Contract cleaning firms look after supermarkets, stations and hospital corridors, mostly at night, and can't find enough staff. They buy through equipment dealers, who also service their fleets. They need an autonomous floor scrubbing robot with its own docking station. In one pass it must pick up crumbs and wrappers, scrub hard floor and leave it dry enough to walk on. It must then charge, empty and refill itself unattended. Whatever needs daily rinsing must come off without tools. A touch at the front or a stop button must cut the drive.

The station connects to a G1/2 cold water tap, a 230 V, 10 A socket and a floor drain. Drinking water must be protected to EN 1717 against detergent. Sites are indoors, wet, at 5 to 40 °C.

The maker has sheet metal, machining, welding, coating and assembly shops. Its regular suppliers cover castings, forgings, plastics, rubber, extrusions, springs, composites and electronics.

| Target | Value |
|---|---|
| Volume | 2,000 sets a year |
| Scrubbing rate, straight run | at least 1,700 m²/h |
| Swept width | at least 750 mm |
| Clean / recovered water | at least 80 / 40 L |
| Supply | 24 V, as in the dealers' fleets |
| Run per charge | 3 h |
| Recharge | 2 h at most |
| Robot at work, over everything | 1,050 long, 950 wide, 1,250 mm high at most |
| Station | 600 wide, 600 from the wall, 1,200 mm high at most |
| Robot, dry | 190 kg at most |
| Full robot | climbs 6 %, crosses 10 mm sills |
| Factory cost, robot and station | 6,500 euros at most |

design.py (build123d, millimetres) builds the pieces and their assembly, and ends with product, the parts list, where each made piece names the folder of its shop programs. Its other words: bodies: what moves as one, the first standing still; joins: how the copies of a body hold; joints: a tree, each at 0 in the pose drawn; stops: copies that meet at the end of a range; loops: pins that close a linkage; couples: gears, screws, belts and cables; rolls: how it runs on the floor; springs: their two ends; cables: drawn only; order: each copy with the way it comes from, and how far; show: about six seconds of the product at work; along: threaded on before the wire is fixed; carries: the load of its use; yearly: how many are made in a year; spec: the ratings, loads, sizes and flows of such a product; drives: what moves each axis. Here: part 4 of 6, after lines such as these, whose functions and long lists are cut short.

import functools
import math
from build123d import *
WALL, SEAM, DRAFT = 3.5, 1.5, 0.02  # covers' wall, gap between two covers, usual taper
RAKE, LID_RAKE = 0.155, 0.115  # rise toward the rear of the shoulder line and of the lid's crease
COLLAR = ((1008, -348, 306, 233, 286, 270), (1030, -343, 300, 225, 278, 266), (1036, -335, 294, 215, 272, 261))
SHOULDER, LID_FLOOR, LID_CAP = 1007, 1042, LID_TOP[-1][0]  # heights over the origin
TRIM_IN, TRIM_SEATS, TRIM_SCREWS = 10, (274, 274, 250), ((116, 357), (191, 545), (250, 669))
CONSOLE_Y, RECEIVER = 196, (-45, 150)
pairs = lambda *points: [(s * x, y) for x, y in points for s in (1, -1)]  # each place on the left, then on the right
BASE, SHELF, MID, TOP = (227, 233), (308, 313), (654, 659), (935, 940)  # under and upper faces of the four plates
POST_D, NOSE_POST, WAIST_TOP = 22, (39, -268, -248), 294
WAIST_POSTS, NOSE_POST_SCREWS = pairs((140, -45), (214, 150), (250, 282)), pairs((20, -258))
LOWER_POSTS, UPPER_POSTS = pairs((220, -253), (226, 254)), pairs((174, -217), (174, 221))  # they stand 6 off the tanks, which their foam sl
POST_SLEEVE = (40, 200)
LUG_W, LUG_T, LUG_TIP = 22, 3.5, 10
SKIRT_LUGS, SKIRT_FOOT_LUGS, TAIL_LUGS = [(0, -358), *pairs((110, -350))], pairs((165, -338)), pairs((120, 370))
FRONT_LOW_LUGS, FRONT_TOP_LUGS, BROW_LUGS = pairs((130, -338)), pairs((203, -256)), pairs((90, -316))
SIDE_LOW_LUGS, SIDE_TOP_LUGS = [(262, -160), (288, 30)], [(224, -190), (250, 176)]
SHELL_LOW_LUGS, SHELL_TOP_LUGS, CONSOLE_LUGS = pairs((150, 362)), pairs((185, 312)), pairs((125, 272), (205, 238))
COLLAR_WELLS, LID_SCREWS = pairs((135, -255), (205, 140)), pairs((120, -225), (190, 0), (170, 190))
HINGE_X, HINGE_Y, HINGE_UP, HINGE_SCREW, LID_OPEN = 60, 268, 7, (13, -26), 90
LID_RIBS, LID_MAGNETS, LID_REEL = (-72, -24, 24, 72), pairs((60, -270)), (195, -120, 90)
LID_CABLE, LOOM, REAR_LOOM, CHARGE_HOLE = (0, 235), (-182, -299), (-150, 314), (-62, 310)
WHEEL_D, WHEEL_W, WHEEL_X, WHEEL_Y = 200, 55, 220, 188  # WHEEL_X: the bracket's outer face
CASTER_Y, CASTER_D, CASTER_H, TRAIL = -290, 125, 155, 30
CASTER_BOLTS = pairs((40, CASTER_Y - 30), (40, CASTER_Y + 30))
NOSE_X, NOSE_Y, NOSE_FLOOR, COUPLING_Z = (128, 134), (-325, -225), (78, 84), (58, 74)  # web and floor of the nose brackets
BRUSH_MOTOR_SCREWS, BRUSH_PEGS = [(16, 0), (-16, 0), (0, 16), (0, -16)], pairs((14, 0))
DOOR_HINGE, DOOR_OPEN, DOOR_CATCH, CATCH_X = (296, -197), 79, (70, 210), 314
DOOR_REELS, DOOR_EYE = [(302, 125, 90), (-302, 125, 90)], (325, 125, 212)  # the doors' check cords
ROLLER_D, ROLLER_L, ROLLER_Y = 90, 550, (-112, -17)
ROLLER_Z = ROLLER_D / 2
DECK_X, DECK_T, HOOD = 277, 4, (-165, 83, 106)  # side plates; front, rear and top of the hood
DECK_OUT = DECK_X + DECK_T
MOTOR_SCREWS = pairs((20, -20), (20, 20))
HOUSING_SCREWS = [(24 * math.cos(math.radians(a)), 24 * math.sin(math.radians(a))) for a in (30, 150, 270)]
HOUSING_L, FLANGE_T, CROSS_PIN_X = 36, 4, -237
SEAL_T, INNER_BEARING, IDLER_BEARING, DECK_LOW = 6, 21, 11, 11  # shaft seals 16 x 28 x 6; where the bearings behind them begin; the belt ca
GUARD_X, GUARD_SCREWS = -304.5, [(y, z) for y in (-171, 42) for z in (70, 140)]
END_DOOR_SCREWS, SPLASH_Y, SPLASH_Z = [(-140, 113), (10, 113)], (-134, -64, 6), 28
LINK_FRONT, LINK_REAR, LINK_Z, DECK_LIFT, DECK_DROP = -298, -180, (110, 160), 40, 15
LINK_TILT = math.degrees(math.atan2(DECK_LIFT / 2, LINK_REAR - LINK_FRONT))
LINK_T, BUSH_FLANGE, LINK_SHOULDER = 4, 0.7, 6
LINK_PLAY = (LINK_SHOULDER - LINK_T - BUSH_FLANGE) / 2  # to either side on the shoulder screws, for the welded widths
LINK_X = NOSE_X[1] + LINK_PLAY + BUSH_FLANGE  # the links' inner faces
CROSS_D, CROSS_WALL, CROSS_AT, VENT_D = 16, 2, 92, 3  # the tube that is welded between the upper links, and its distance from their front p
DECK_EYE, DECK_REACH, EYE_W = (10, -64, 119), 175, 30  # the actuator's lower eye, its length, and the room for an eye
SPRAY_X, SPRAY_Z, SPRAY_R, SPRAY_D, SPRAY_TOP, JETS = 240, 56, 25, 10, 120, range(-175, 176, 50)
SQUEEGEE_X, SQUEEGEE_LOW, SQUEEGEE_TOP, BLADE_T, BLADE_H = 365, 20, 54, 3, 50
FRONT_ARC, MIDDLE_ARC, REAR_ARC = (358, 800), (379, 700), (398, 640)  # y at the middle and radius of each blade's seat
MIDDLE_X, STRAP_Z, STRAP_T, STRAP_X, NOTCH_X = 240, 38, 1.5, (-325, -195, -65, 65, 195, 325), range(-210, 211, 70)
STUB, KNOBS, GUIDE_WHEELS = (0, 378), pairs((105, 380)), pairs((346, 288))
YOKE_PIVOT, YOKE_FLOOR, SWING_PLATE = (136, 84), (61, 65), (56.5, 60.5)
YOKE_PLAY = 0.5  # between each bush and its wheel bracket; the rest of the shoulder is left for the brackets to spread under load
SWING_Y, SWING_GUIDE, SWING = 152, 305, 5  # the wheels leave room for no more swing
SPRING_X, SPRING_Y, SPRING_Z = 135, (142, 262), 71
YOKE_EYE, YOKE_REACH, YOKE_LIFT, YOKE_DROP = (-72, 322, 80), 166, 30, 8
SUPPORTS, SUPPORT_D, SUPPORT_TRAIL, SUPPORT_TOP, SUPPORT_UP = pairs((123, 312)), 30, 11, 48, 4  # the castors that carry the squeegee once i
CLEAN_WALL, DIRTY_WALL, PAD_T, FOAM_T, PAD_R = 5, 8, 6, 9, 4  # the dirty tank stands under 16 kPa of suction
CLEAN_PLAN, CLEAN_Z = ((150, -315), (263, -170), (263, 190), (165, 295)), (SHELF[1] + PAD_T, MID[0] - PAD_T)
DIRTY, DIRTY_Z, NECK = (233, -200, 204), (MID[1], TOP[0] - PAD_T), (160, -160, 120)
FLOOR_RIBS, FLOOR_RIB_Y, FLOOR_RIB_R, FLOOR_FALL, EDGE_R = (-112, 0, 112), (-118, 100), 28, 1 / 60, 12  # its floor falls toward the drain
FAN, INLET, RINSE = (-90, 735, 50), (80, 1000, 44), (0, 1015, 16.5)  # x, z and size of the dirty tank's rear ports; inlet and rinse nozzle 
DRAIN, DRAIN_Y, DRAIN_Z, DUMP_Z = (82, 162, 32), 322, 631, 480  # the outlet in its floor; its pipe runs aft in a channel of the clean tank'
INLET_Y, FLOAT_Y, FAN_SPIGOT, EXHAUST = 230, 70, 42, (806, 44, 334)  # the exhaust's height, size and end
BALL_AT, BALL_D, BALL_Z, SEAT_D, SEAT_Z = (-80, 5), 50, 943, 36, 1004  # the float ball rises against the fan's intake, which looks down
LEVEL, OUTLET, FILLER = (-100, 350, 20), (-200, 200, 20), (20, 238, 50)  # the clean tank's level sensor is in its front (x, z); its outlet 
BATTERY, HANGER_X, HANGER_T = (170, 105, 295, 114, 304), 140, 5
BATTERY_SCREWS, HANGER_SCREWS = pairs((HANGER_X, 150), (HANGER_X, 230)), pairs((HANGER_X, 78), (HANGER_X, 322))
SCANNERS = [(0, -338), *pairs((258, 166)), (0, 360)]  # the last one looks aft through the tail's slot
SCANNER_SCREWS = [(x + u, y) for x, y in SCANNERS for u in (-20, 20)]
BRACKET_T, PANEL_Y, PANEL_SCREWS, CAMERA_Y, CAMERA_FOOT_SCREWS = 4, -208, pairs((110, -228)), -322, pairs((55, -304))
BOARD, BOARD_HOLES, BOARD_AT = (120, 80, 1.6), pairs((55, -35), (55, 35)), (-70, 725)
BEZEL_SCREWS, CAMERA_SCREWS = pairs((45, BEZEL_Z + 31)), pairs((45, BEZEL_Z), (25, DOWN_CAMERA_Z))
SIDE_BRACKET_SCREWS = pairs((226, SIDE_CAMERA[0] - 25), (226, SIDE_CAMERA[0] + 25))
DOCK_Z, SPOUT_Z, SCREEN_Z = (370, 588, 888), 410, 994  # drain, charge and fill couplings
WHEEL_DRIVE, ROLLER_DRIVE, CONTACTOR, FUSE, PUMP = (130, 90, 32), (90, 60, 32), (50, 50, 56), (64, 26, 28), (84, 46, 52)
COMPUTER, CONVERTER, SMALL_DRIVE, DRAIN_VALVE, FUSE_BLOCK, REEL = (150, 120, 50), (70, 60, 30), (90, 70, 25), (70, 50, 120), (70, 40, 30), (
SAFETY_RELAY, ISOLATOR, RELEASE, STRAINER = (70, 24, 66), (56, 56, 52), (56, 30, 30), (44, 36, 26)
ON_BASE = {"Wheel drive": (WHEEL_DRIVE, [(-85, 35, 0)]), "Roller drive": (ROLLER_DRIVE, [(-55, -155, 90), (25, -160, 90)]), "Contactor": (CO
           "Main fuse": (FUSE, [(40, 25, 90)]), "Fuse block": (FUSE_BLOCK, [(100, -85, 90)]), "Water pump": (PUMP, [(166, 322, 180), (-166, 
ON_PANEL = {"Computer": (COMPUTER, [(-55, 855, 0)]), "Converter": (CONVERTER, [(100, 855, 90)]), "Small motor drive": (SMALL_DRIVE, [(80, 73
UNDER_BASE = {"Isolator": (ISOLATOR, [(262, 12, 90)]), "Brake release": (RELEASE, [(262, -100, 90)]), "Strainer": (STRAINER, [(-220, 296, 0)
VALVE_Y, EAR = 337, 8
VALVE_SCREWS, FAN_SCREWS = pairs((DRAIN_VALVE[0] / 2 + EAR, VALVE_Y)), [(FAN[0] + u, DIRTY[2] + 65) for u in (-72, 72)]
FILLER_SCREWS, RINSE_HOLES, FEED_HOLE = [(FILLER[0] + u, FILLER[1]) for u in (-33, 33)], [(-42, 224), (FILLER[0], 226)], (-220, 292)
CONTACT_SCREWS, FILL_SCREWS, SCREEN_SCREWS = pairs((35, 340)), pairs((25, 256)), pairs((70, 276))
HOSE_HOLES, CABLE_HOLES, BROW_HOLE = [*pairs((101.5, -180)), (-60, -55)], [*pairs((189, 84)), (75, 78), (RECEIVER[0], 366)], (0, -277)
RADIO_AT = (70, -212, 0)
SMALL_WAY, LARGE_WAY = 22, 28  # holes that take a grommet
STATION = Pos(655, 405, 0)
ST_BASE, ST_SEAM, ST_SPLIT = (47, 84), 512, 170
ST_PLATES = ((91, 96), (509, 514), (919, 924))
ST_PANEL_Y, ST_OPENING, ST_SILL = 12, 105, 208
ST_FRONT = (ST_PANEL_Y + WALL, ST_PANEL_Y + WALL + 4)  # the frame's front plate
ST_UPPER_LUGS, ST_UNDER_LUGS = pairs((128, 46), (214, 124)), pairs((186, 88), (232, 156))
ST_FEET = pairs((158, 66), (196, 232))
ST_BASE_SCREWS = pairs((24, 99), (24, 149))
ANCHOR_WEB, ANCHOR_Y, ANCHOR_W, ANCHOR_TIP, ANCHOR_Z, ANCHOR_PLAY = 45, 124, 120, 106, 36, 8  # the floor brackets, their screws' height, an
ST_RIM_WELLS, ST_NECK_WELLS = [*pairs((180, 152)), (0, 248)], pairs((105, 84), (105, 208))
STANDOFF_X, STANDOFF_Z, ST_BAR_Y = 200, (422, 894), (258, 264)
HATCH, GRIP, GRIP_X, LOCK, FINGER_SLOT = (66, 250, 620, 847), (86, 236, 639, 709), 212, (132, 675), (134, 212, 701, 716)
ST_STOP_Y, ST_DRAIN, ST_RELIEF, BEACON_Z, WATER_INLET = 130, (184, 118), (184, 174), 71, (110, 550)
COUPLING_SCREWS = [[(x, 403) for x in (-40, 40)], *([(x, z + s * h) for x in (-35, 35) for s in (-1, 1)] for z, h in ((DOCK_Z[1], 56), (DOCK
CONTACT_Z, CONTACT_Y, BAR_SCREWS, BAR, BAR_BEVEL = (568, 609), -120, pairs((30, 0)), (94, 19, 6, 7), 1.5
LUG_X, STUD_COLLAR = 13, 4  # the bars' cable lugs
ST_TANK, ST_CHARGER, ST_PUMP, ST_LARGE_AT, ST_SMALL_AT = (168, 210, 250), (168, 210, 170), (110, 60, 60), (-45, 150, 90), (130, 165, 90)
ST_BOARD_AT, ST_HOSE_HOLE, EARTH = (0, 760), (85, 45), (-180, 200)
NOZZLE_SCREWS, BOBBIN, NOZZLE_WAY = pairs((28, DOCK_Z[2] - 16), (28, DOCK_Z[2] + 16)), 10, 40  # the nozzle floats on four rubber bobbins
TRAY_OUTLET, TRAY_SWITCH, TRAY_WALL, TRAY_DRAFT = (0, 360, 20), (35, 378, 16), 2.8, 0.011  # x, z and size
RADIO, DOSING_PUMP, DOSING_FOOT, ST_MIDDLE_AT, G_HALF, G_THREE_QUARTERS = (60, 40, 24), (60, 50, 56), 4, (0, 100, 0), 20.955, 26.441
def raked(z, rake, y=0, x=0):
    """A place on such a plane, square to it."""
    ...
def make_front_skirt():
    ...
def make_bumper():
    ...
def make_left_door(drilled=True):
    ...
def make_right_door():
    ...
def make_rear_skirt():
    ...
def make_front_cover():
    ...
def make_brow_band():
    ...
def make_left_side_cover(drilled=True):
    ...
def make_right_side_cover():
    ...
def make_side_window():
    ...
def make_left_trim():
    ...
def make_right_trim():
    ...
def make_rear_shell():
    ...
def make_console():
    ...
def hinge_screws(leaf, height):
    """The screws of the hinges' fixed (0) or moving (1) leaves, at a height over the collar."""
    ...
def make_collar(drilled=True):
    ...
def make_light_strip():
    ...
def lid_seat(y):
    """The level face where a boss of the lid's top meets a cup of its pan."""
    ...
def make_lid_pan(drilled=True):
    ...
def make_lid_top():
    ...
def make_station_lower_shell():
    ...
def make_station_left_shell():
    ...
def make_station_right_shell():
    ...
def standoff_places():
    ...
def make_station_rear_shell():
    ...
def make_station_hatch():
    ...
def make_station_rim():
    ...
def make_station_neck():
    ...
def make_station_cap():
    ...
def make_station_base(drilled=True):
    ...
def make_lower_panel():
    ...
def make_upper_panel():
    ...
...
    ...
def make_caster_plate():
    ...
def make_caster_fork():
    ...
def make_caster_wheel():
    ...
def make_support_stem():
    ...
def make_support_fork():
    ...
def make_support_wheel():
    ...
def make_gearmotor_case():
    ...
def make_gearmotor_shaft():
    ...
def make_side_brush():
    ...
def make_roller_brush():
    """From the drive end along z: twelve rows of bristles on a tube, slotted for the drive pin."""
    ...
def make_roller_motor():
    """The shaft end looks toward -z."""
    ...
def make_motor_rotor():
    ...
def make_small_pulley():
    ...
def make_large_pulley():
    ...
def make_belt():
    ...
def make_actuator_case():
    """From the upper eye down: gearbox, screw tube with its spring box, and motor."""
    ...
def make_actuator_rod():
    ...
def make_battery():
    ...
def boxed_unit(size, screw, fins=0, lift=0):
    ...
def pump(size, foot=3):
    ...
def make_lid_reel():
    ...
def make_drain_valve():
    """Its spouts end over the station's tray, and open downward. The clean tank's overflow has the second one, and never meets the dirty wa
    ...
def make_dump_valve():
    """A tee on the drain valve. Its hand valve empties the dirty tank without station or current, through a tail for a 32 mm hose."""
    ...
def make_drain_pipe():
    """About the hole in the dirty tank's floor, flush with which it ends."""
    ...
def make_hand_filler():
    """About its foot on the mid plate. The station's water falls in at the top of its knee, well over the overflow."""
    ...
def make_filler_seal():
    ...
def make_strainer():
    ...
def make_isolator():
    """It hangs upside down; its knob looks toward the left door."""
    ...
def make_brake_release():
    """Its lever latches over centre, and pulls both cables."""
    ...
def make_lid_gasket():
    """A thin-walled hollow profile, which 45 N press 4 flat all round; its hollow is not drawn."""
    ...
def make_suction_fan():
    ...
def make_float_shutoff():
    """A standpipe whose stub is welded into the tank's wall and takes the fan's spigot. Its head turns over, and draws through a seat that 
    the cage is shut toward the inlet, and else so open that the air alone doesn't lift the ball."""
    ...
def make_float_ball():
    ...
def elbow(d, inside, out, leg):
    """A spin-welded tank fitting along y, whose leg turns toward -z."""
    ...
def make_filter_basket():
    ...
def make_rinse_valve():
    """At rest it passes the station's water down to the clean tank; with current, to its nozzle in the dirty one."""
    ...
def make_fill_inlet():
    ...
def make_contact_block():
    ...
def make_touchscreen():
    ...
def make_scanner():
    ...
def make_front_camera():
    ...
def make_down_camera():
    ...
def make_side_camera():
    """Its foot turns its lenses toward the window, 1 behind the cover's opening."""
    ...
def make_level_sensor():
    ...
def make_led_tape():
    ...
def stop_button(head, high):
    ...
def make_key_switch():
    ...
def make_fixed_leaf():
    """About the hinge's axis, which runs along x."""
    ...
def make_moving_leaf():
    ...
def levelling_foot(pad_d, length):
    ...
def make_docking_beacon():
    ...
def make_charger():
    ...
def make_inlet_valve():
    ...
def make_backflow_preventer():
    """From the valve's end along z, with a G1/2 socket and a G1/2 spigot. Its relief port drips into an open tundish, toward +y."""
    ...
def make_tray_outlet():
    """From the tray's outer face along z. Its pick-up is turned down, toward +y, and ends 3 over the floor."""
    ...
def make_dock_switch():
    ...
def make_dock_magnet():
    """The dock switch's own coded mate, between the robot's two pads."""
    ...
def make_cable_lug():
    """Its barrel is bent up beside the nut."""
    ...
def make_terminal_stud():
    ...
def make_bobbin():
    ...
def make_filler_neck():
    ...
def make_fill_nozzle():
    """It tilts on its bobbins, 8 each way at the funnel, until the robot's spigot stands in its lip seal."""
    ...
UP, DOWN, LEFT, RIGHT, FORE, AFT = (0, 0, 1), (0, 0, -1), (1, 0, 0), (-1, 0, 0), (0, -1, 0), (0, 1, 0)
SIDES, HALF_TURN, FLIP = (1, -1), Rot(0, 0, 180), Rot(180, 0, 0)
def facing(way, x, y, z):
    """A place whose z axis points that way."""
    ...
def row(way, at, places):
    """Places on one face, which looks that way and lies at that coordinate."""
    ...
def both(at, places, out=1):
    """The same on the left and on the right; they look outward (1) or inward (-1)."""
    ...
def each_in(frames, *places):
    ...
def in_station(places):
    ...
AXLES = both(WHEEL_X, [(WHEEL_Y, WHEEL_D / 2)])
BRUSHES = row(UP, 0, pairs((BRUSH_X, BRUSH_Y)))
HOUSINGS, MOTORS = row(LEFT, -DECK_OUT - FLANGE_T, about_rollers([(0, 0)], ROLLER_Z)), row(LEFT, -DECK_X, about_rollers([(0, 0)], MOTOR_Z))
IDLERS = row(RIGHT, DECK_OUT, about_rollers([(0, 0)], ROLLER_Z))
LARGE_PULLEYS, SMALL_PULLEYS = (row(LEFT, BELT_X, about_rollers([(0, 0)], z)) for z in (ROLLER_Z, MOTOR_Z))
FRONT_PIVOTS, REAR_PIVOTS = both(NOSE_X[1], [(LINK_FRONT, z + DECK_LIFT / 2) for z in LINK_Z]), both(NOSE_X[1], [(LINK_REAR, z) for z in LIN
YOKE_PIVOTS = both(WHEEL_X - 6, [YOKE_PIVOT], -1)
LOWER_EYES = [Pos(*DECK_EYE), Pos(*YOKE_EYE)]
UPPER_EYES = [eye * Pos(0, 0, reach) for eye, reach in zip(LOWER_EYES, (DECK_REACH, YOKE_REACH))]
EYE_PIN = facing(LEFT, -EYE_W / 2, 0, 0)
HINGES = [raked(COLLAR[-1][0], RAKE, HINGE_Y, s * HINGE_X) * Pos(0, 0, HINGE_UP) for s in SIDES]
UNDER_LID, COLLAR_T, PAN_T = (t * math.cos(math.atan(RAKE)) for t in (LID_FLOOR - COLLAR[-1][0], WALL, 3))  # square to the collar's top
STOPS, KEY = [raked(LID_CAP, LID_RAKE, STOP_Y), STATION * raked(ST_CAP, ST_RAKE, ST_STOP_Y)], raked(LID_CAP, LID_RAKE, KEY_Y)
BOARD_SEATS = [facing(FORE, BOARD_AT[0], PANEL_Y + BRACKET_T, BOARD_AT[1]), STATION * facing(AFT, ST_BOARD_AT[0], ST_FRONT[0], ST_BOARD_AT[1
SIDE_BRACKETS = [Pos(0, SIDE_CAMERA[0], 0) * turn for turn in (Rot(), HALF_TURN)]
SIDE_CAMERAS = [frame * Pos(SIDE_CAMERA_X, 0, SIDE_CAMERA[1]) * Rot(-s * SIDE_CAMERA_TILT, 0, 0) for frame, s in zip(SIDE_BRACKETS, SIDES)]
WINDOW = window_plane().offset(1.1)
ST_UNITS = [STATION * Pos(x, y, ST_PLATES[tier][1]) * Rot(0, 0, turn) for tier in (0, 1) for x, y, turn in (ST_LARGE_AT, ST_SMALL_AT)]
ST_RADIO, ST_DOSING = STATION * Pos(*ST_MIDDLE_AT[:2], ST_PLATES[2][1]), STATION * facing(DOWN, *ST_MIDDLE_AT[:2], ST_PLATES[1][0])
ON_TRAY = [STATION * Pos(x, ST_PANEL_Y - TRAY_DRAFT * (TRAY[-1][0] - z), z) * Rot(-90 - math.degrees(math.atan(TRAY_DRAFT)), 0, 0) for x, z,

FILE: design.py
STUDS = [STATION * facing(AFT, 0, CONTACT_Y + BAR[2], z) * Rot(0, 0, turn) for z, turn in zip(CONTACT_Z, (180, 0))]
FOOT_L, STAND_OFF = 105, 10
REELS = [*(facing(DOWN, x, y, BASE[0]) * Rot(0, 0, turn) for x, y, turn in DOOR_REELS), Pos(*LID_REEL[:2], TOP[1]) * Rot(0, 0, LID_REEL[2])]


def mirrored(v):
    return Vector(-v.X, v.Y, v.Z)


def shell_screws(upper, under):
    return in_station([p for tier in upper for p in row(UP, ST_PLATES[tier][1] + LUG_T, ST_UPPER_LUGS)] + [p for tier in under for p in row(DOWN, ST_PLATES[tier][0] - LUG_T, ST_UNDER_LUGS)])


PLACES = {
    "Battery hanger": row(UP, 0, pairs((HANGER_X, 0))),
    "Waist post": row(UP, BASE[1], WAIST_POSTS),
    "Lower post": row(UP, SHELF[1], LOWER_POSTS),
    "Upper post": row(UP, MID[1], UPPER_POSTS),
    "Wheel bracket": [turn * Pos(WHEEL_X, s * WHEEL_Y, WHEEL_D / 2) for turn, s in zip((Rot(), HALF_TURN), SIDES)],
    "Tall lug": [Pos(DECK_EYE[0] - EYE_W / 2, DECK_EYE[1], BASE[1])],
    "Short lug": [Pos(YOKE_EYE[0] - EYE_W / 2, YOKE_EYE[1], BASE[1])],
    "Door catch": row(UP, 0, pairs((CATCH_X - 2, DOOR_CATCH[0]))),
    "Door magnet": both(CATCH_X, [DOOR_CATCH]),
    "Door pivot": [p for at in pairs(DOOR_HINGE) for p in (facing(UP, *at, NOSE_FLOOR[1]), facing(DOWN, *at, BASE[0]))],
    "Door reel": REELS[:2],
    "Trim stay": row(UP, 0, pairs((TRIM_SEATS[0] - 2.5, 0))),
    "Trim tab": row(UP, 0, pairs((TRIM_SEATS[2] - 2.5, 0))),
    "Tank pad": [*row(UP, SHELF[1], pairs((178, 0), (105, 0))), Pos(0, DIRTY[2] - EDGE_R - PAD_T / FLOOR_FALL, MID[1]) * Rot(0, 0, 90)],
    "Post sleeve": row(UP, (SHELF[1] + MID[0]) / 2, LOWER_POSTS) + row(UP, (MID[1] + TOP[0]) / 2, UPPER_POSTS),
    "Foam pad": row(UP, MID[0], pairs((150, 0))) + row(UP, TOP[0], pairs((184, 2))),
    "Hub motor": AXLES,
    "Wheel": AXLES,
    "Axle nut": each_in(AXLES, Pos(0, 0, -6) * FLIP),
    "Caster plate": [Pos(0, CASTER_Y, 0)],
    "Caster nut": row(UP, CASTER_H + 5, CASTER_BOLTS),
    "Caster fork": [Pos(0, CASTER_Y, 0)],
    "Caster wheel": [Pos(0, CASTER_Y + TRAIL, CASTER_D / 2)],
    "Brush motor": each_in(BRUSHES, Pos(0, 0, NOSE_FLOOR[1])),
    "Brush motor shaft": each_in(BRUSHES, Pos(0, 0, NOSE_FLOOR[1])),
    "Brush coupling": each_in(BRUSHES, Pos(0, 0, COUPLING_Z[0])),
    "Coupling set screw": each_in(BRUSHES, facing(AFT, 0, 20, sum(COUPLING_Z) / 2)),
    "Side brush": BRUSHES,
    "Link lug": row(UP, 0, pairs((sum(NOSE_X) / 2, 0))),
    "Deck lug": [Pos(DECK_EYE[0] - EYE_W / 2, DECK_EYE[1], HOOD[2])],
    "Deck link": [Pos(s * (LINK_X + LINK_T / 2), LINK_FRONT, z + DECK_LIFT / 2) * Rot(-LINK_TILT, 0, 0) for s in SIDES for z in LINK_Z],
    "Cross tube": [Pos(0, LINK_FRONT, LINK_Z[1] + DECK_LIFT / 2) * Rot(-LINK_TILT, 0, 0) * Pos(0, CROSS_AT, 0)],
    "Link bush": each_in(FRONT_PIVOTS + REAR_PIVOTS, Pos(0, 0, LINK_PLAY)),
    "Link pivot": FRONT_PIVOTS + REAR_PIVOTS,
    "Bearing housing": HOUSINGS,
    "Bearing inner ring": [*each_in(HOUSINGS, Pos(), Pos(0, 0, INNER_BEARING)), *each_in(IDLERS, Pos(0, 0, IDLER_BEARING))],
    "Bearing outer ring": [*each_in(HOUSINGS, Pos(), Pos(0, 0, INNER_BEARING)), *each_in(IDLERS, Pos(0, 0, IDLER_BEARING))],
    "Drive shaft": HOUSINGS,
    "Shaft seal": [*each_in(HOUSINGS, Pos(0, 0, HOUSING_L - SEAL_T)), *each_in(IDLERS, Pos(0, 0, 3 + SEAL_T) * FLIP)],

    "Drive dog": each_in(HOUSINGS, Pos(0, 0, SHAFT_PIN_Z - 10)),
    "Drive pin": each_in(HOUSINGS, facing(AFT, 0, -22.5, SHAFT_PIN_Z)),
    "Large pulley": LARGE_PULLEYS,
    "Large pulley set screw": each_in(LARGE_PULLEYS, facing(AFT, 0, SHAFT_FLAT[2] + 20, 0)),
    "Small pulley": SMALL_PULLEYS,
    "Small pulley set screw": each_in(SMALL_PULLEYS, facing(AFT, 0, 9, 9.3)),
    "Belt": LARGE_PULLEYS,
    "Roller motor": MOTORS,
    "Roller motor rotor": MOTORS,
    "Roller brush": row(LEFT, -ROLLER_L / 2, about_rollers([(0, 0)], ROLLER_Z)),
    "Idler stub": IDLERS,
    "Idler plug": each_in(IDLERS, Pos(0, 0, 3)),
    "Weld nut": row(RIGHT, DECK_X, END_DOOR_SCREWS),
    "Reducer": row(UP, SPRAY_TOP, pairs((SPRAY_X, HOOD[0] - SPRAY_D / 2))),
    "End door knob": row(LEFT, DECK_OUT + 3, END_DOOR_SCREWS),
    "Splash skirt": [Pos(DECK_OUT + 3, SPLASH_Y[1], 0), Pos(GUARD_X, SPLASH_Y[1], 0) * HALF_TURN],
    "Splash strap": [Pos(DECK_OUT + 3, SPLASH_Y[1], 0), Pos(GUARD_X, SPLASH_Y[1], 0) * HALF_TURN],
    "Actuator": UPPER_EYES,
    "Actuator rod": LOWER_EYES,
    "Actuator pin": each_in(UPPER_EYES + LOWER_EYES, EYE_PIN),
    "Actuator nut": [eye * facing(RIGHT, -EYE_W / 2 - t, 0, 0) for eye, t in zip(UPPER_EYES + LOWER_EYES, (5, 5, 5, 4))],
    "Yoke bush": each_in(YOKE_PIVOTS, Pos(0, 0, YOKE_PLAY)),
    "Yoke pivot": YOKE_PIVOTS,
    "Swing pivot": row(DOWN, YOKE_FLOOR[0], [(0, SWING_Y), (0, SWING_GUIDE)]),
    "Spring post": [*row(UP, YOKE_FLOOR[1], pairs((SPRING_X, SPRING_Y[0]))), *row(UP, SWING_PLATE[1], pairs((SPRING_X, SPRING_Y[1])))],
    "Yoke nut": row(UP, YOKE_FLOOR[1], [(0, SWING_Y), (0, SWING_GUIDE)]) + row(DOWN, YOKE_FLOOR[0], pairs((SPRING_X, SPRING_Y[0]))) + row(DOWN, SWING_PLATE[0], pairs((SPRING_X, SPRING_Y[1]))),
    "Centring spring": row(AFT, SPRING_Y[0] + 4, pairs((SPRING_X, SPRING_Z))),
    "Squeegee knob": row(UP, SWING_PLATE[1], KNOBS),
    "Support stem": row(UP, 0, SUPPORTS),
    "Support fork": row(UP, 0, SUPPORTS),
    "Support wheel": row(UP, SUPPORT_UP + SUPPORT_D / 2, [(x, y + SUPPORT_TRAIL) for x, y in SUPPORTS]),
    "Support nut": row(DOWN, SWING_PLATE[0], SUPPORTS) + row(UP, SWING_PLATE[1], SUPPORTS),
    "Guide wheel": row(UP, SQUEEGEE_TOP + 0.25, GUIDE_WHEELS),
    "Guide wheel axle": row(UP, SQUEEGEE_TOP, GUIDE_WHEELS),
    **{name: [Pos(x, y, BASE[1]) * Rot(0, 0, turn) for x, y, turn in places] for name, (size, places) in ON_BASE.items()},
    **{name: [facing(FORE, x, PANEL_Y, z) * Rot(0, 0, turn) for x, z, turn in places] for name, (size, places) in ON_PANEL.items()},
    **{name: [facing(DOWN, x, y, BASE[0]) * Rot(0, 0, -turn) for x, y, turn in places] for name, (size, places) in UNDER_BASE.items()},
    "Laser scanner": row(UP, SHELF[0], SCANNERS),
    "Drain valve": [Pos(0, VALVE_Y, SHELF[1])],
    "Dump valve": [Pos(0, VALVE_Y, DUMP_Z)],
    "Clean tank elbow": [Pos(*OUTLET[:2], CLEAN_Z[0]) * Rot(0, 0, 180) * Rot(-90, 0, 0)],
    "Hand filler": [Pos(*FILLER[:2], MID[1])],
    "Filler seal": [Pos(*FILLER[:2], CLEAN_Z[1])],
    "Float ball": [Pos(*BALL_AT, BALL_Z)],
    "Dock magnet": [facing(AFT, 0, 355, DOCK_Z[1])],
    "Neck seal": [raked(COLLAR[-1][0] - WALL, RAKE)],
    "Inlet elbow": [Pos(INLET[0], NECK[2], INLET[1])],
    "Drain pipe": [on_floor()],
    "Filter basket": [Pos(INLET[0], NECK[2] - 10, INLET[1])],
    "Fan seal": [facing(AFT, FAN[0], DIRTY[2] - 14, FAN[1])],
    "Rinse valve": [Pos(RINSE[0], NECK[2], RINSE[1])],
    "Rinse seal": [facing(AFT, RINSE[0], NECK[2] + 1, RINSE[1])],
    "Rinse nut": [facing(FORE, RINSE[0], NECK[2] - DIRTY_WALL, RINSE[1])],
    "Board stand-off": each_in(BOARD_SEATS, *row(UP, 0, BOARD_HOLES)),
    "Control board": each_in(BOARD_SEATS, Pos(0, 0, STAND_OFF)),
    "Side camera bracket": SIDE_BRACKETS,
    "Side camera": SIDE_CAMERAS,
    "Side window": [WINDOW.location, Plane(mirrored(WINDOW.origin), x_dir=mirrored(WINDOW.x_dir), z_dir=-mirrored(WINDOW.z_dir)).location],
    "Hinge plate": [at * Pos(0, v, z - HINGE_UP) for v, z in zip(HINGE_SCREW, (-COLLAR_T - 4, UNDER_LID + PAN_T)) for at in HINGES],
    "Fixed hinge leaf": HINGES,
    "Moving hinge leaf": HINGES,
    "Lid strike": [raked(COLLAR[-1][0], RAKE, y, x) for x, y in LID_MAGNETS],
    "Lid magnet": [raked(COLLAR[-1][0], RAKE, y, x) * Pos(0, 0, UNDER_LID - 3) for x, y in LID_MAGNETS],
    "Lid reel": REELS[2:],
    "Cord button": [raked(LID_FLOOR + 3, RAKE, LID_REEL[1], LID_REEL[0])],
    "Lid gasket": [raked(LID_FLOOR, RAKE)],
    "Lid screw": [facing(DOWN, x, y, lid_seat(y) - 2.8) for x, y in LID_SCREWS],
    "Stop legend": STOPS,
    "Stop button": [STOPS[0] * Pos(0, 0, 0.8)],
    "Station stop button": [STOPS[1] * Pos(0, 0, 0.8)],
    "Stop button nut": [at * Pos(0, 0, -t) * FLIP for at, t in zip(STOPS, (3.48, 3))],
    "Key switch": [KEY],
    "Key switch nut": [KEY * Pos(0, 0, -3.48) * FLIP],
    "Station deck": in_station(Pos(0, 0, z) for z, top in ST_PLATES),
    "Station upright": in_station(row(UP, 0, pairs((STANDOFF_X, 0)))),
    "Floor bracket": [STATION * Pos(0, ANCHOR_Y, 0) * turn for turn in (Rot(), HALF_TURN)],
    "Levelling foot": in_station(row(UP, 0, ST_FEET)),
    "Foot nut": in_station(row(UP, ST_PLATES[0][1], ST_FEET)),
    "Wall stand-off": in_station(row(FORE, ST_BAR_Y[0] - 8 + FOOT_L, standoff_places())),
    "Stand-off nut": in_station(row(AFT, ST_BAR_Y[1] + WALL, standoff_places())),
    "Contact bar": in_station(row(FORE, CONTACT_Y + BAR[2], [(0, z) for z in CONTACT_Z])),
    "Terminal stud": STUDS,
    "Cable lug": each_in(STUDS, Pos(0, 0, STUD_COLLAR)),
    "Terminal nut": each_in(STUDS, Pos(0, 0, STUD_COLLAR + 2)),
    "Dock switch": in_station(row(AFT, CONTACT_Y + BAR[2] + 3, [(0, DOCK_Z[1])])),
    "Tray outlet": ON_TRAY[:1],
    "Tray gasket": [ON_TRAY[0] * Pos(0, 0, -TRAY_WALL)],
    "Tray nut": ON_TRAY[:1],
    "Tray switch": ON_TRAY[1:],
    "Nozzle bobbin": in_station(row(AFT, ST_FRONT[1], NOZZLE_SCREWS)),
    "Backflow preventer": in_station(row(AFT, ST_SMALL_AT[1] + VALVE_TAIL[1], [WATER_INLET])),
    "Dosing pump": [ST_DOSING],
    "Radio": [Pos(*RADIO_AT[:2], TOP[1]), ST_RADIO],
    "Small base grommet": row(UP, BASE[0], CABLE_HOLES),
    "Large base grommet": row(UP, BASE[0], HOSE_HOLES),
    "Small grommet": row(UP, SHELF[0], [CHARGE_HOLE]) + row(UP, TOP[0], [BROW_HOLE, *RINSE_HOLES]),
    "Large grommet": row(UP, SHELF[0], [REAR_LOOM]) + row(UP, MID[0], [REAR_LOOM]) + in_station(Pos(*p, z) for p, (z, top) in zip((ST_DRAIN, ST_HOSE_HOLE, ST_HOSE_HOLE, ST_RELIEF), 2 * ST_PLATES)),
    "Hatch screw": in_station(row(LEFT, GRIP_X, [LOCK])),
    "Filler neck": in_station([Pos(*ST_DRAIN, ST_PLATES[1][1])]),
    "Earth lug": in_station([Pos(*EARTH, ST_PLATES[1][1])]),
    "Docking receiver": [facing(AFT, RECEIVER[0], 409, RECEIVER[1])],
    "Docking sensor": [STATION * facing(FORE, 0, 6, BEACON_Z)],
    **{name: [at] for name, at in zip(("Detergent tank", "Drain pump", "Charger", "Inlet valve"), ST_UNITS)},
}

# ISO 7380 screws: thread, length, places.
SCREWS = {
    "Hanger screw": (5, 10, row(DOWN, BASE[0] - HANGER_T, HANGER_SCREWS)),
    "Battery screw": (6, 12, row(DOWN, BATTERY[3] - HANGER_T, BATTERY_SCREWS)),
    "Waist screw": (5, 8, row(UP, BASE[1] + 2, waist_screws())),
    "Reel screw": (5, 8, each_in(REELS, *row(UP, 3, ears(REEL, (0, 0, 0))))),
    "Caster screw": (8, 16, row(DOWN, CASTER_H - 4, CASTER_BOLTS)),
    "Brush motor screw": (4, 12, each_in(BRUSHES, *row(DOWN, NOSE_FLOOR[0], BRUSH_MOTOR_SCREWS))),
    "Housing screw": (4, 8, each_in(HOUSINGS, *row(DOWN, 0, HOUSING_SCREWS))),
    "Roller motor screw": (5, 12, each_in(MOTORS, *row(DOWN, -DECK_T, MOTOR_SCREWS))),
    "Guard screw": (3, 6, row(RIGHT, -DECK_OUT - 3, GUARD_SCREWS)),
    "Idler screw": (6, 12, each_in(IDLERS, facing(DOWN, 0, 0, -3))),
    "Left splash screw": (3, 8, row(LEFT, DECK_OUT + 6 + STRAP_T, splash_screws())),
    "Right splash screw": (3, 8, row(RIGHT, GUARD_X - 3 - STRAP_T, splash_screws())),
    "Blade screw": (4, 12, [on_arc(arc, x, way[1] * (BLADE_T + STRAP_T)) * facing(way, 0, 0, STRAP_Z) for arc, way in ((FRONT_ARC, FORE), (REAR_ARC, AFT)) for x in STRAP_X]),
    "Base unit screw": (5, 8, row(UP, BASE[1] + 3, all_ears(ON_BASE))),
    "Under unit screw": (5, 8, row(DOWN, BASE[0] - 3, all_ears(UNDER_BASE))),
    "Filler screw": (5, 8, row(UP, MID[1] + 3, FILLER_SCREWS)),
    "Scanner screw": (5, 12, row(UP, SHELF[1], SCANNER_SCREWS)),
    "Valve screw": (5, 8, row(UP, SHELF[1] + 3, VALVE_SCREWS)),
    "Lower post screw": (8, 20, row(DOWN, SHELF[0], LOWER_POSTS)),
    "Shelf screw": (8, 20, row(UP, SHELF[1], WAIST_POSTS + NOSE_POST_SCREWS)),
    "Upper post screw": (8, 20, row(DOWN, MID[0], UPPER_POSTS)),
    "Mid plate screw": (8, 20, row(UP, MID[1], LOWER_POSTS)),
    "Top plate screw": (8, 20, row(UP, TOP[1], UPPER_POSTS)),
    "Bracket screw": (5, 10, row(UP, MID[1] + BRACKET_T, PANEL_SCREWS + CAMERA_FOOT_SCREWS)),
    "Panel unit screw": (4, 8, row(FORE, PANEL_Y - 3, all_ears(ON_PANEL))),
    "Board screw": (3, 6, each_in(BOARD_SEATS, *row(UP, STAND_OFF + BOARD[2], BOARD_HOLES))),
    "Camera screw": (4, 10, row(AFT, CAMERA_Y + BRACKET_T, CAMERA_SCREWS)),
    "Bezel screw": (4, 8, row(FORE, CAMERA_Y - 2.5, BEZEL_SCREWS)),
    "Side camera screw": (4, 10, each_in(SIDE_CAMERAS, *row(RIGHT, -BRACKET_T, pairs((30, 0))))),
    "Side bracket screw": (4, 10, row(UP, TOP[1], SIDE_BRACKET_SCREWS)),
    "Fan screw": (5, 8, row(UP, MID[1] + 3, FAN_SCREWS)),
    "Contact block screw": (5, 12, row(UP, MID[1], CONTACT_SCREWS)),
    "Fill inlet screw": (5, 12, row(UP, TOP[1], FILL_SCREWS)),
    "Screen screw": (5, 8, row(UP, TOP[1] + 3, SCREEN_SCREWS)),
    "Skirt screw": (5, 10, row(DOWN, BASE[0] - LUG_T, SKIRT_LUGS) + row(UP, NOSE_FLOOR[1] + LUG_T, SKIRT_FOOT_LUGS)),
    "Rear skirt screw": (5, 10, row(DOWN, BASE[0] - LUG_T, TAIL_LUGS)),
    "Trim screw": (5, 8, [place for p, seat in zip(TRIM_SCREWS, TRIM_SEATS) for place in both(seat + 3, [p])]),
    "Rear shell screw": (5, 10, row(DOWN, SHELF[0] - LUG_T, SHELL_LOW_LUGS) + row(UP, MID[1] + LUG_T, SHELL_TOP_LUGS)),
    "Cover screw": (5, 10, row(DOWN, SHELF[0] - LUG_T, FRONT_LOW_LUGS) + row(UP, TOP[1] + LUG_T, FRONT_TOP_LUGS + BROW_LUGS + CONSOLE_LUGS)),
    "Side cover screw": (5, 10, row(DOWN, SHELF[0] - LUG_T, pairs(*SIDE_LOW_LUGS)) + row(UP, TOP[1] + LUG_T, pairs(*SIDE_TOP_LUGS))),
    "Collar screw": (5, 10, row(UP, TOP[1] + WALL, COLLAR_WELLS)),
    "Fixed leaf screw": (4, 10, hinge_screws(0, 2.5)),
    "Moving leaf screw": (4, 10, each_in(hinge_screws(1, UNDER_LID - 2.5), FLIP)),
    "Station base screw": (5, 20, in_station(row(DOWN, ST_BASE[1] - 4.5 - WALL, ST_BASE_SCREWS))),
    "Floor bracket screw": (6, 10, in_station(both(ANCHOR_WEB + 3, [(ANCHOR_Y, ANCHOR_Z)]))),
    "Radio screw": (5, 8, each_in(PLACES["Radio"], *row(UP, 3, ears(RADIO, (0, 0, 0))))),
    "Dosing pump screw": (5, 8, each_in([ST_DOSING], *row(UP, DOSING_FOOT, ears(DOSING_PUMP, (0, 0, 0))))),
    "Station shell screw": (5, 10, shell_screws((0, 1), (1, 2))),
    "Station unit screw": (5, 8, [at * Pos(*p, 3) for at, size in zip(ST_UNITS, (ST_TANK, ST_PUMP, ST_CHARGER, ST_PUMP)) for p in ears(size, (0, 0, 0))]),
    "Earth screw": (5, 6, in_station(row(UP, ST_PLATES[1][1] + 1, [EARTH]))),
    "Rim screw": (5, 10, in_station(row(UP, ST_PLATES[2][1] + WALL, ST_RIM_WELLS))),
    "Neck screw": (5, 10, in_station(row(UP, ST_PLATES[2][1] + 3, ST_NECK_WELLS))),
    "Coupling screw": (4, 12, in_station(row(FORE, ST_PANEL_Y - 2.8, COUPLING_SCREWS[0]) + row(FORE, ST_PANEL_Y - 3, COUPLING_SCREWS[1] + COUPLING_SCREWS[2]))),
    "Nozzle screw": (4, 8, in_station(row(AFT, ST_FRONT[1] + BOBBIN + 3.6, NOZZLE_SCREWS))),
    "Contact bar screw": (3, 6, in_station(row(AFT, CONTACT_Y + 9, contact_screws()))),
}
PLACES |= {name: places for name, (d, length, places) in SCREWS.items()}


def placed(name, piece):
    return [place * piece for place in PLACES[name]]


def screws(name):
    return placed(name, button_screw(*SCREWS[name][:2]))


if __name__ == "__main__":
    assembly = Compound(children=[
        Location() * make_base_plate(),  # Base plate-1
        Location() * make_shelf(),  # Shelf-1
        Location() * make_mid_plate(),  # Mid plate-1
        Location() * make_top_plate(),  # Top plate-1
        Location() * make_left_waist_wall(),  # Left waist wall-1
        Location() * make_right_waist_wall(),  # Right waist wall-1
        *placed("Waist post", make_waist_post()),  # Waist post
        *placed("Lower post", make_lower_post()),  # Lower post
        *placed("Upper post", make_upper_post()),  # Upper post
        *placed("Wheel bracket", make_wheel_bracket()),  # Wheel bracket
        Location() * make_left_nose_bracket(),  # Left nose bracket-1
        Location() * make_right_nose_bracket(),  # Right nose bracket-1
        Location() * make_caster_bracket(),  # Caster bracket-1
        *placed("Battery hanger", make_battery_hanger()),  # Battery hanger
        *placed("Tall lug", make_tall_lug()),  # Tall lug
        *placed("Short lug", make_short_lug()),  # Short lug
        *placed("Door catch", make_door_catch()),  # Door catch
        *placed("Trim stay", make_trim_stay()),  # Trim stay
        *placed("Trim tab", make_trim_tab()),  # Trim tab
        Location() * make_electronics_panel(),  # Electronics panel-1
        Location() * make_camera_bracket(),  # Camera bracket-1
        *placed("Side camera bracket", make_side_camera_bracket()),  # Side camera bracket
        Location() * make_nose_post(),  # Nose post-1
        Location() * make_front_skirt(),  # Front skirt-1
        Location() * make_rear_skirt(),  # Rear skirt-1
        Location() * make_left_door(),  # Left door-1
        Location() * make_right_door(),  # Right door-1
        Location() * make_front_cover(),  # Front cover-1
        Location() * make_left_side_cover(),  # Left side cover-1
        Location() * make_right_side_cover(),  # Right side cover-1
        Location() * make_rear_shell(),  # Rear shell-1
        Location() * make_brow_band(),  # Brow band-1
        Location() * make_left_trim(),  # Left trim-1
        Location() * make_right_trim(),  # Right trim-1
        Location() * make_console(),  # Console-1
        Location() * make_collar(),  # Collar-1
        Location() * make_lid_pan(),  # Lid pan-1
        Location() * make_lid_top(),  # Lid top-1
        Location() * make_sensor_bezel(),  # Sensor bezel-1
        Location() * make_light_strip(),  # Light strip-1
        *placed("Side window", make_side_window()),  # Side window
        Location() * make_clean_tank(),  # Clean tank-1
        raked(0, -FLOOR_FALL) * make_dirty_tank(),  # Dirty tank-1
        *placed("Tank pad", make_tank_pad()),  # Tank pad
        *placed("Foam pad", make_foam_pad()),  # Foam pad
        *placed("Hinge plate", make_hinge_plate()),  # Hinge plate
        *placed("Neck seal", make_neck_seal()),  # Neck seal
        *placed("Control board", make_control_board()),  # Control board
        Location() * make_deck_hood(),  # Deck hood-1
        Location() * make_drive_plate(),  # Drive plate-1
        Location() * make_end_plate(),  # End plate-1
        Location() * make_end_door(),  # End door-1
        Location() * make_belt_guard(),  # Belt guard-1
        *placed("Splash skirt", make_splash_skirt()),  # Splash skirt
        *placed("Splash strap", make_splash_strap()),  # Splash strap
        *placed("Link lug", make_link_lug()),  # Link lug
        *placed("Deck lug", make_deck_lug()),  # Deck lug
        *placed("Deck link", make_deck_link()),  # Deck link
        *placed("Cross tube", make_cross_tube()),  # Cross tube
        Location() * make_spray_bar(),  # Spray bar-1
        Location() * make_debris_bin(),  # Debris bin-1
        *placed("Bearing housing", make_bearing_housing()),  # Bearing housing
        *placed("Drive shaft", make_drive_shaft()),  # Drive shaft
        *placed("Drive dog", make_drive_dog()),  # Drive dog
        *placed("Idler stub", make_idler_stub()),  # Idler stub
        *placed("Idler plug", make_idler_plug()),  # Idler plug
        *placed("Brush coupling", make_brush_coupling()),  # Brush coupling
        *placed("Guide wheel", make_guide_wheel()),  # Guide wheel
        Location() * make_squeegee_body(),  # Squeegee body-1
        Location() * make_front_blade(),  # Front blade-1
        Location() * make_middle_blade(),  # Middle blade-1
        Location() * make_rear_blade(),  # Rear blade-1
        Location() * make_front_strap(),  # Front strap-1
        Location() * make_rear_strap(),  # Rear strap-1
        Location() * make_squeegee_yoke(),  # Squeegee yoke-1
        Location() * make_swing_plate(),  # Swing plate-1
        *placed("Centring spring", make_centring_spring()),  # Centring spring
        *placed("Station deck", make_station_deck()),  # Station deck
        STATION * make_station_front_plate(),  # Station front plate-1
        *placed("Station upright", make_station_upright()),  # Station upright
        STATION * make_hatch_stay(),  # Hatch stay-1
        *placed("Floor bracket", make_floor_bracket()),  # Floor bracket
        STATION * make_floor_hanger(),  # Floor hanger-1
        STATION * make_station_lower_shell(),  # Station lower shell-1
        STATION * make_station_left_shell(),  # Station left shell-1
        STATION * make_station_right_shell(),  # Station right shell-1
        STATION * make_station_rear_shell(),  # Station rear shell-1
        STATION * make_station_hatch(),  # Station hatch-1
        STATION * make_station_rim(),  # Station rim-1
        STATION * make_station_neck(),  # Station neck-1
        STATION * make_station_cap(),  # Station cap-1
        STATION * make_station_base(),  # Station base-1
        STATION * make_lower_panel(),  # Lower panel-1
        STATION * make_upper_panel(),  # Upper panel-1
        STATION * make_fill_arm(),  # Fill arm-1
        STATION * make_charge_head(),  # Charge head-1
        STATION * make_drain_tray(),  # Drain tray-1
        *placed("Contact bar", make_contact_bar()),  # Contact bar
        STATION * make_drain_boot(),  # Drain boot-1
        STATION * make_charge_boot(),  # Charge boot-1
        STATION * make_fill_boot(),  # Fill boot-1
        Location() * make_bumper(),  # Bumper-1
        *placed("Hub motor", make_hub_stator()),  # Hub motor
        *placed("Wheel", make_hub_wheel()),  # Wheel
        *placed("Axle nut", nut(16, 24, 14.8)),  # Axle nut
        *placed("Caster nut", nut(8, 13, 6.8)),  # Caster nut
        *placed("Actuator nut", nut(8, 13, 6.8)),  # Actuator nut
        *placed("Yoke nut", nut(6, 10, 5.2)),  # Yoke nut
        *placed("Weld nut", nut(6, 10, 5)),  # Weld nut
        *placed("Reducer", make_reducer()),  # Reducer
        *placed("Caster plate", make_caster_plate()),  # Caster plate
        *placed("Caster fork", make_caster_fork()),  # Caster fork
        *placed("Caster wheel", make_caster_wheel()),  # Caster wheel
        *placed("Support stem", make_support_stem()),  # Support stem
        *placed("Support fork", make_support_fork()),  # Support fork
        *placed("Support wheel", make_support_wheel()),  # Support wheel
        *placed("Support nut", nut(8, 13, 4)),  # Support nut
        *placed("Brush motor", make_gearmotor_case()),  # Brush motor
        *placed("Brush motor shaft", make_gearmotor_shaft()),  # Brush motor shaft
        *placed("Coupling set screw", set_screw(5, 16)),  # Coupling set screw
        *placed("Side brush", make_side_brush()),  # Side brush
        *placed("Door magnet", sleeve(0, 15, 0, 3)),  # Door magnet
        *placed("Door reel", boxed_unit(REEL, 5)),  # Door reel
        *placed("Door pivot", shoulder_screw(8, 5, 6, 7)),  # Door pivot
        *placed("Link pivot", shoulder_screw(8, LINK_SHOULDER, 6, 7)),  # Link pivot
        *placed("Yoke pivot", shoulder_screw(8, LINK_SHOULDER, 6, 7)),  # Yoke pivot
        *placed("Swing pivot", shoulder_screw(8, 5, 6, 11)),  # Swing pivot
        *placed("Spring post", shoulder_screw(8, 16, 6, 11)),  # Spring post
        *placed("Guide wheel axle", shoulder_screw(8, 16, 6, 11)),  # Guide wheel axle
        *placed("Actuator pin", shoulder_screw(10, 30, 8, 13)),  # Actuator pin

        *placed("Link bush", make_flanged_bush()),  # Link bush
        *placed("Yoke bush", make_flanged_bush()),  # Yoke bush
        *placed("Bearing inner ring", sleeve(12, 17.1, 0, 8)),  # Bearing inner ring
        *placed("Bearing outer ring", sleeve(17.2, 28, 0, 8)),  # Bearing outer ring
        *placed("Shaft seal", make_shaft_seal()),  # Shaft seal
        *placed("Drive pin", sleeve(0, 5, 0, 45)),  # Drive pin
        *placed("Large pulley", make_large_pulley()),  # Large pulley
        *placed("Large pulley set screw", set_screw(5, 20)),  # Large pulley set screw
        *placed("Small pulley", make_small_pulley()),  # Small pulley
        *placed("Small pulley set screw", set_screw(4, 5)),  # Small pulley set screw
        *placed("Belt", make_belt()),  # Belt
        *placed("Roller motor", make_roller_motor()),  # Roller motor
        *placed("Roller motor rotor", make_motor_rotor()),  # Roller motor rotor
        *placed("Roller brush", make_roller_brush()),  # Roller brush
        *placed("End door knob", star_knob(6, 15, 25)),  # End door knob
        *placed("Squeegee knob", star_knob(8, 16, 40)),  # Squeegee knob
        *placed("Actuator", make_actuator_case()),  # Actuator
        *placed("Actuator rod", make_actuator_rod()),  # Actuator rod
        Location() * make_battery(),  # Battery-1
        *placed("Wheel drive", boxed_unit(WHEEL_DRIVE, 5, 6)),  # Wheel drive
        *placed("Roller drive", boxed_unit(ROLLER_DRIVE, 5, 4)),  # Roller drive
        *placed("Contactor", boxed_unit(CONTACTOR, 5)),  # Contactor
        *placed("Main fuse", boxed_unit(FUSE, 5)),  # Main fuse
        *placed("Fuse block", boxed_unit(FUSE_BLOCK, 5)),  # Fuse block
        *placed("Water pump", pump(PUMP)),  # Water pump
        *placed("Computer", boxed_unit(COMPUTER, 4, 9)),  # Computer
        *placed("Converter", boxed_unit(CONVERTER, 4, 4)),  # Converter
        *placed("Small motor drive", boxed_unit(SMALL_DRIVE, 4)),  # Small motor drive
        *placed("Laser scanner", make_scanner()),  # Laser scanner
        *placed("Drain valve", make_drain_valve()),  # Drain valve
        Location() * make_suction_fan(),  # Suction fan-1
        Location() * make_float_shutoff(),  # Float shut-off-1
        *placed("Float ball", make_float_ball()),  # Float ball
        *placed("Dump valve", make_dump_valve()),  # Dump valve
        *placed("Clean tank elbow", elbow(OUTLET[2], CLEAN_WALL - 0.2, 34, 24)),  # Clean tank elbow
        *placed("Hand filler", make_hand_filler()),  # Hand filler
        *placed("Filler seal", make_filler_seal()),  # Filler seal
        *placed("Strainer", make_strainer()),  # Strainer
        *placed("Post sleeve", sleeve(POST_D + 0.1, POST_SLEEVE[0], -POST_SLEEVE[1] / 2, POST_SLEEVE[1] / 2)),  # Post sleeve
        *placed("Lid gasket", make_lid_gasket()),  # Lid gasket
        *placed("Isolator", make_isolator()),  # Isolator
        *placed("Brake release", make_brake_release()),  # Brake release
        *placed("Safety relay", boxed_unit(SAFETY_RELAY, 4)),  # Safety relay
        *placed("Dock magnet", make_dock_magnet()),  # Dock magnet
        *placed("Inlet elbow", elbow(INLET[2], 25, INLET_Y - NECK[2], 45)),  # Inlet elbow
        *placed("Drain pipe", make_drain_pipe()),  # Drain pipe
        *placed("Filter basket", make_filter_basket()),  # Filter basket
        *placed("Fan seal", o_ring(37, 2.5)),  # Fan seal
        *placed("Rinse seal", o_ring(16, 2.5)),  # Rinse seal
        *placed("Rinse nut", nut(16, 22, 8)),  # Rinse nut
        Location() * make_level_sensor(),  # Level sensor-1
        *placed("Rinse valve", make_rinse_valve()),  # Rinse valve
        Location() * make_fill_inlet(),  # Fill inlet-1
        Location() * make_contact_block(),  # Contact block-1
        Location() * make_touchscreen(),  # Touchscreen-1
        Location() * make_front_camera(),  # Front camera-1
        Location() * make_down_camera(),  # Down camera-1
        *placed("Side camera", make_side_camera()),  # Side camera
        Location() * make_led_tape(),  # LED tape-1
        *placed("Board stand-off", sleeve(3, 4.2, 0, STAND_OFF)),  # Board stand-off
        *placed("Fixed hinge leaf", make_fixed_leaf()),  # Fixed hinge leaf
        *placed("Moving hinge leaf", make_moving_leaf()),  # Moving hinge leaf
        *placed("Lid strike", sleeve(0, 20, 0, 2.9)),  # Lid strike
        *placed("Lid magnet", sleeve(0, 15, 0, 3)),  # Lid magnet
        *placed("Lid reel", make_lid_reel()),  # Lid reel
        *placed("Cord button", sleeve(0, 30, 0, 3)),  # Cord button
        *placed("Lid screw", make_tapping_screw()),  # Lid screw
        *placed("Stop legend", sleeve(22.5, 60, 0, 0.8)),  # Stop legend
        *placed("Stop button", stop_button(31, 22)),  # Stop button
        *placed("Station stop button", stop_button(38, 30)),  # Station stop button
        *placed("Stop button nut", nut(22, 27, 6)),  # Stop button nut
        *placed("Key switch", make_key_switch()),  # Key switch
        *placed("Key switch nut", nut(16, 19, 3)),  # Key switch nut
        *placed("Levelling foot", levelling_foot(48, FOOT_L)),  # Levelling foot
        *placed("Foot nut", nut(8, 13, 6.8)),  # Foot nut
        *placed("Wall stand-off", levelling_foot(48, FOOT_L)),  # Wall stand-off
        *placed("Stand-off nut", nut(8, 13, 40)),  # Stand-off nut
        *placed("Small base grommet", grommet(SMALL_WAY, 6)),  # Small base grommet
        *placed("Large base grommet", grommet(LARGE_WAY, 6)),  # Large base grommet
        *placed("Small grommet", grommet(SMALL_WAY, 5)),  # Small grommet
        *placed("Large grommet", grommet(LARGE_WAY, 5)),  # Large grommet
        *placed("Hatch screw", make_panel_screw()),  # Hatch screw
        *placed("Filler neck", make_filler_neck()),  # Filler neck
        *placed("Earth lug", sleeve(5.3, 10, 0, 1)),  # Earth lug
        *placed("Docking receiver", sleeve(0, 15.9, -24, 0)),  # Docking receiver
        *placed("Docking sensor", make_docking_beacon()),  # Docking sensor
        *placed("Detergent tank", boxed_unit(ST_TANK, 5, 0, 2.9)),  # Detergent tank
        *placed("Drain pump", pump(ST_PUMP)),  # Drain pump
        *placed("Charger", make_charger()),  # Charger
        *placed("Inlet valve", make_inlet_valve()),  # Inlet valve
        STATION * make_fill_nozzle(),  # Fill nozzle-1
        *placed("Nozzle bobbin", make_bobbin()),  # Nozzle bobbin
        *placed("Backflow preventer", make_backflow_preventer()),  # Backflow preventer
        *placed("Dosing pump", pump(DOSING_PUMP, DOSING_FOOT)),  # Dosing pump
        *placed("Radio", boxed_unit(RADIO, 5)),  # Radio
        *placed("Dock switch", make_dock_switch()),  # Dock switch
        *placed("Tray outlet", make_tray_outlet()),  # Tray outlet
        *placed("Tray gasket", sleeve(20, 28, -1.5, 0)),  # Tray gasket
        *placed("Tray nut", nut(20, 26, 6)),  # Tray nut
        *placed("Tray switch", sleeve(0, TRAY_SWITCH[2], 0, 30)),  # Tray switch
        *placed("Terminal stud", make_terminal_stud()),  # Terminal stud
        *placed("Cable lug", make_cable_lug()),  # Cable lug
        *placed("Terminal nut", nut(6, 10, 5.2)),  # Terminal nut
        *screws("Hanger screw"),  # Hanger screw
        *screws("Battery screw"),  # Battery screw
        *screws("Waist screw"),  # Waist screw
        *screws("Reel screw"),  # Reel screw
        *screws("Caster screw"),  # Caster screw
        *screws("Brush motor screw"),  # Brush motor screw
        *screws("Housing screw"),  # Housing screw
        *screws("Roller motor screw"),  # Roller motor screw
        *screws("Guard screw"),  # Guard screw
        *screws("Idler screw"),  # Idler screw
        *screws("Left splash screw"),  # Left splash screw
        *screws("Right splash screw"),  # Right splash screw
        *screws("Blade screw"),  # Blade screw
        *screws("Base unit screw"),  # Base unit screw
        *screws("Under unit screw"),  # Under unit screw
        *screws("Filler screw"),  # Filler screw
        *screws("Scanner screw"),  # Scanner screw
        *screws("Valve screw"),  # Valve screw
        *screws("Lower post screw"),  # Lower post screw
        *screws("Shelf screw"),  # Shelf screw
        *screws("Upper post screw"),  # Upper post screw
        *screws("Mid plate screw"),  # Mid plate screw
        *screws("Top plate screw"),  # Top plate screw
        *screws("Bracket screw"),  # Bracket screw
        *screws("Panel unit screw"),  # Panel unit screw
        *screws("Board screw"),  # Board screw
        *screws("Camera screw"),  # Camera screw
        *screws("Bezel screw"),  # Bezel screw
        *screws("Side camera screw"),  # Side camera screw
        *screws("Side bracket screw"),  # Side bracket screw
        *screws("Fan screw"),  # Fan screw
        *screws("Contact block screw"),  # Contact block screw
        *screws("Fill inlet screw"),  # Fill inlet screw
        *screws("Screen screw"),  # Screen screw
        *screws("Skirt screw"),  # Skirt screw
        *screws("Rear skirt screw"),  # Rear skirt screw
        *screws("Trim screw"),  # Trim screw
        *screws("Rear shell screw"),  # Rear shell screw
        *screws("Cover screw"),  # Cover screw
        *screws("Side cover screw"),  # Side cover screw
        *screws("Collar screw"),  # Collar screw
        *screws("Fixed leaf screw"),  # Fixed leaf screw
        *screws("Moving leaf screw"),  # Moving leaf screw
        *screws("Station base screw"),  # Station base screw
        *screws("Floor bracket screw"),  # Floor bracket screw
        *screws("Radio screw"),  # Radio screw
        *screws("Dosing pump screw"),  # Dosing pump screw
        *screws("Station shell screw"),  # Station shell screw
        *screws("Station unit screw"),  # Station unit screw
        *screws("Earth screw"),  # Earth screw
        *screws("Rim screw"),  # Rim screw
        *screws("Neck screw"),  # Neck screw
        *screws("Coupling screw"),  # Coupling screw
        *screws("Nozzle screw"),  # Nozzle screw
        *screws("Contact bar screw"),  # Contact bar screw
    ])


# ================================================================ the product
LILAC, DARK, BLACK, LENS, RED, STEEL, ALU = "#cbc3dd paint", "#38383b plastic", "#1c1c1e plastic", "#0c0c0e plastic", "#c8161e rubber", "stainless steel", "aluminium"
MADE = {
    ("mild steel S235", "#1c1c1e paint"): ("Base plate", "Shelf", "Mid plate", "Top plate", "Left waist wall", "Right waist wall", "Waist post", "Lower post", "Upper post", "Wheel bracket", "Left nose bracket", "Right nose bracket",
                                           "Caster bracket", "Battery hanger", "Tall lug", "Short lug", "Door catch", "Trim stay", "Trim tab", "Station deck", "Station front plate", "Station upright", "Hatch stay", "Floor hanger", "Floor bracket"),
    ("mild steel S235", "#5a5c5e paint"): ("Nose post",),
    ("mild steel S235", "zinc steel"): ("Electronics panel", "Camera bracket", "Side camera bracket", "Hinge plate"),
    ("ABS", LILAC): ("Front skirt", "Rear skirt", "Left door", "Right door", "Front cover", "Left side cover", "Right side cover", "Rear shell",
                     "Station lower shell", "Station left shell", "Station right shell", "Station rear shell", "Station hatch", "Station rim"),
    ("ABS", DARK): ("Brow band", "Console", "Lid top", "Station cap", "Lower panel", "Upper panel"),
    ("ABS", BLACK): ("Left trim", "Right trim", "Collar", "Lid pan", "Sensor bezel", "Station neck", "Station base", "Fill arm", "Drain tray"),
    ("PBT-GF30 V0", BLACK): ("Charge head",),
    ("PC", "#8660f0 plastic"): ("Light strip",),
    ("acrylic", LENS): ("Side window",),
    ("HDPE", "#d8d8d4 plastic"): ("Clean tank",),
    ("HDPE", "#55585c plastic"): ("Dirty tank",),
    ("PP", DARK): ("Debris bin",),
    ("aluminium A380", "#1c1c1e paint"): ("Squeegee body",),
    ("acetal (POM)", BLACK): ("Drive dog", "Idler plug", "Guide wheel"),
    ("rubber EPDM", "black rubber"): ("Tank pad", "Splash skirt", "Drain boot", "Charge boot", "Fill boot"),
    ("rubber NR", RED): ("Front blade", "Middle blade", "Rear blade"),
    ("foam", "black foam"): ("Neck seal", "Foam pad"),
    ("FR4", "green plastic"): ("Control board",),
    ("stainless steel 304", "#2a2a2c paint"): ("Deck hood", "Drive plate", "End plate", "Link lug", "Deck lug", "Spray bar", "End door", "Belt guard", "Splash strap", "Front strap", "Rear strap"),
    ("stainless steel 304", STEEL): ("Deck link", "Squeegee yoke", "Swing plate", "Centring spring", "Cross tube"),
    ("stainless steel 303", STEEL): ("Drive shaft", "Idler stub"),
    ("aluminium 6061-T6", "#1c1c1e anodised aluminium"): ("Bearing housing", "Brush coupling"),
    ("brass C260", "#6c6e70 nickel"): ("Contact bar",),
}
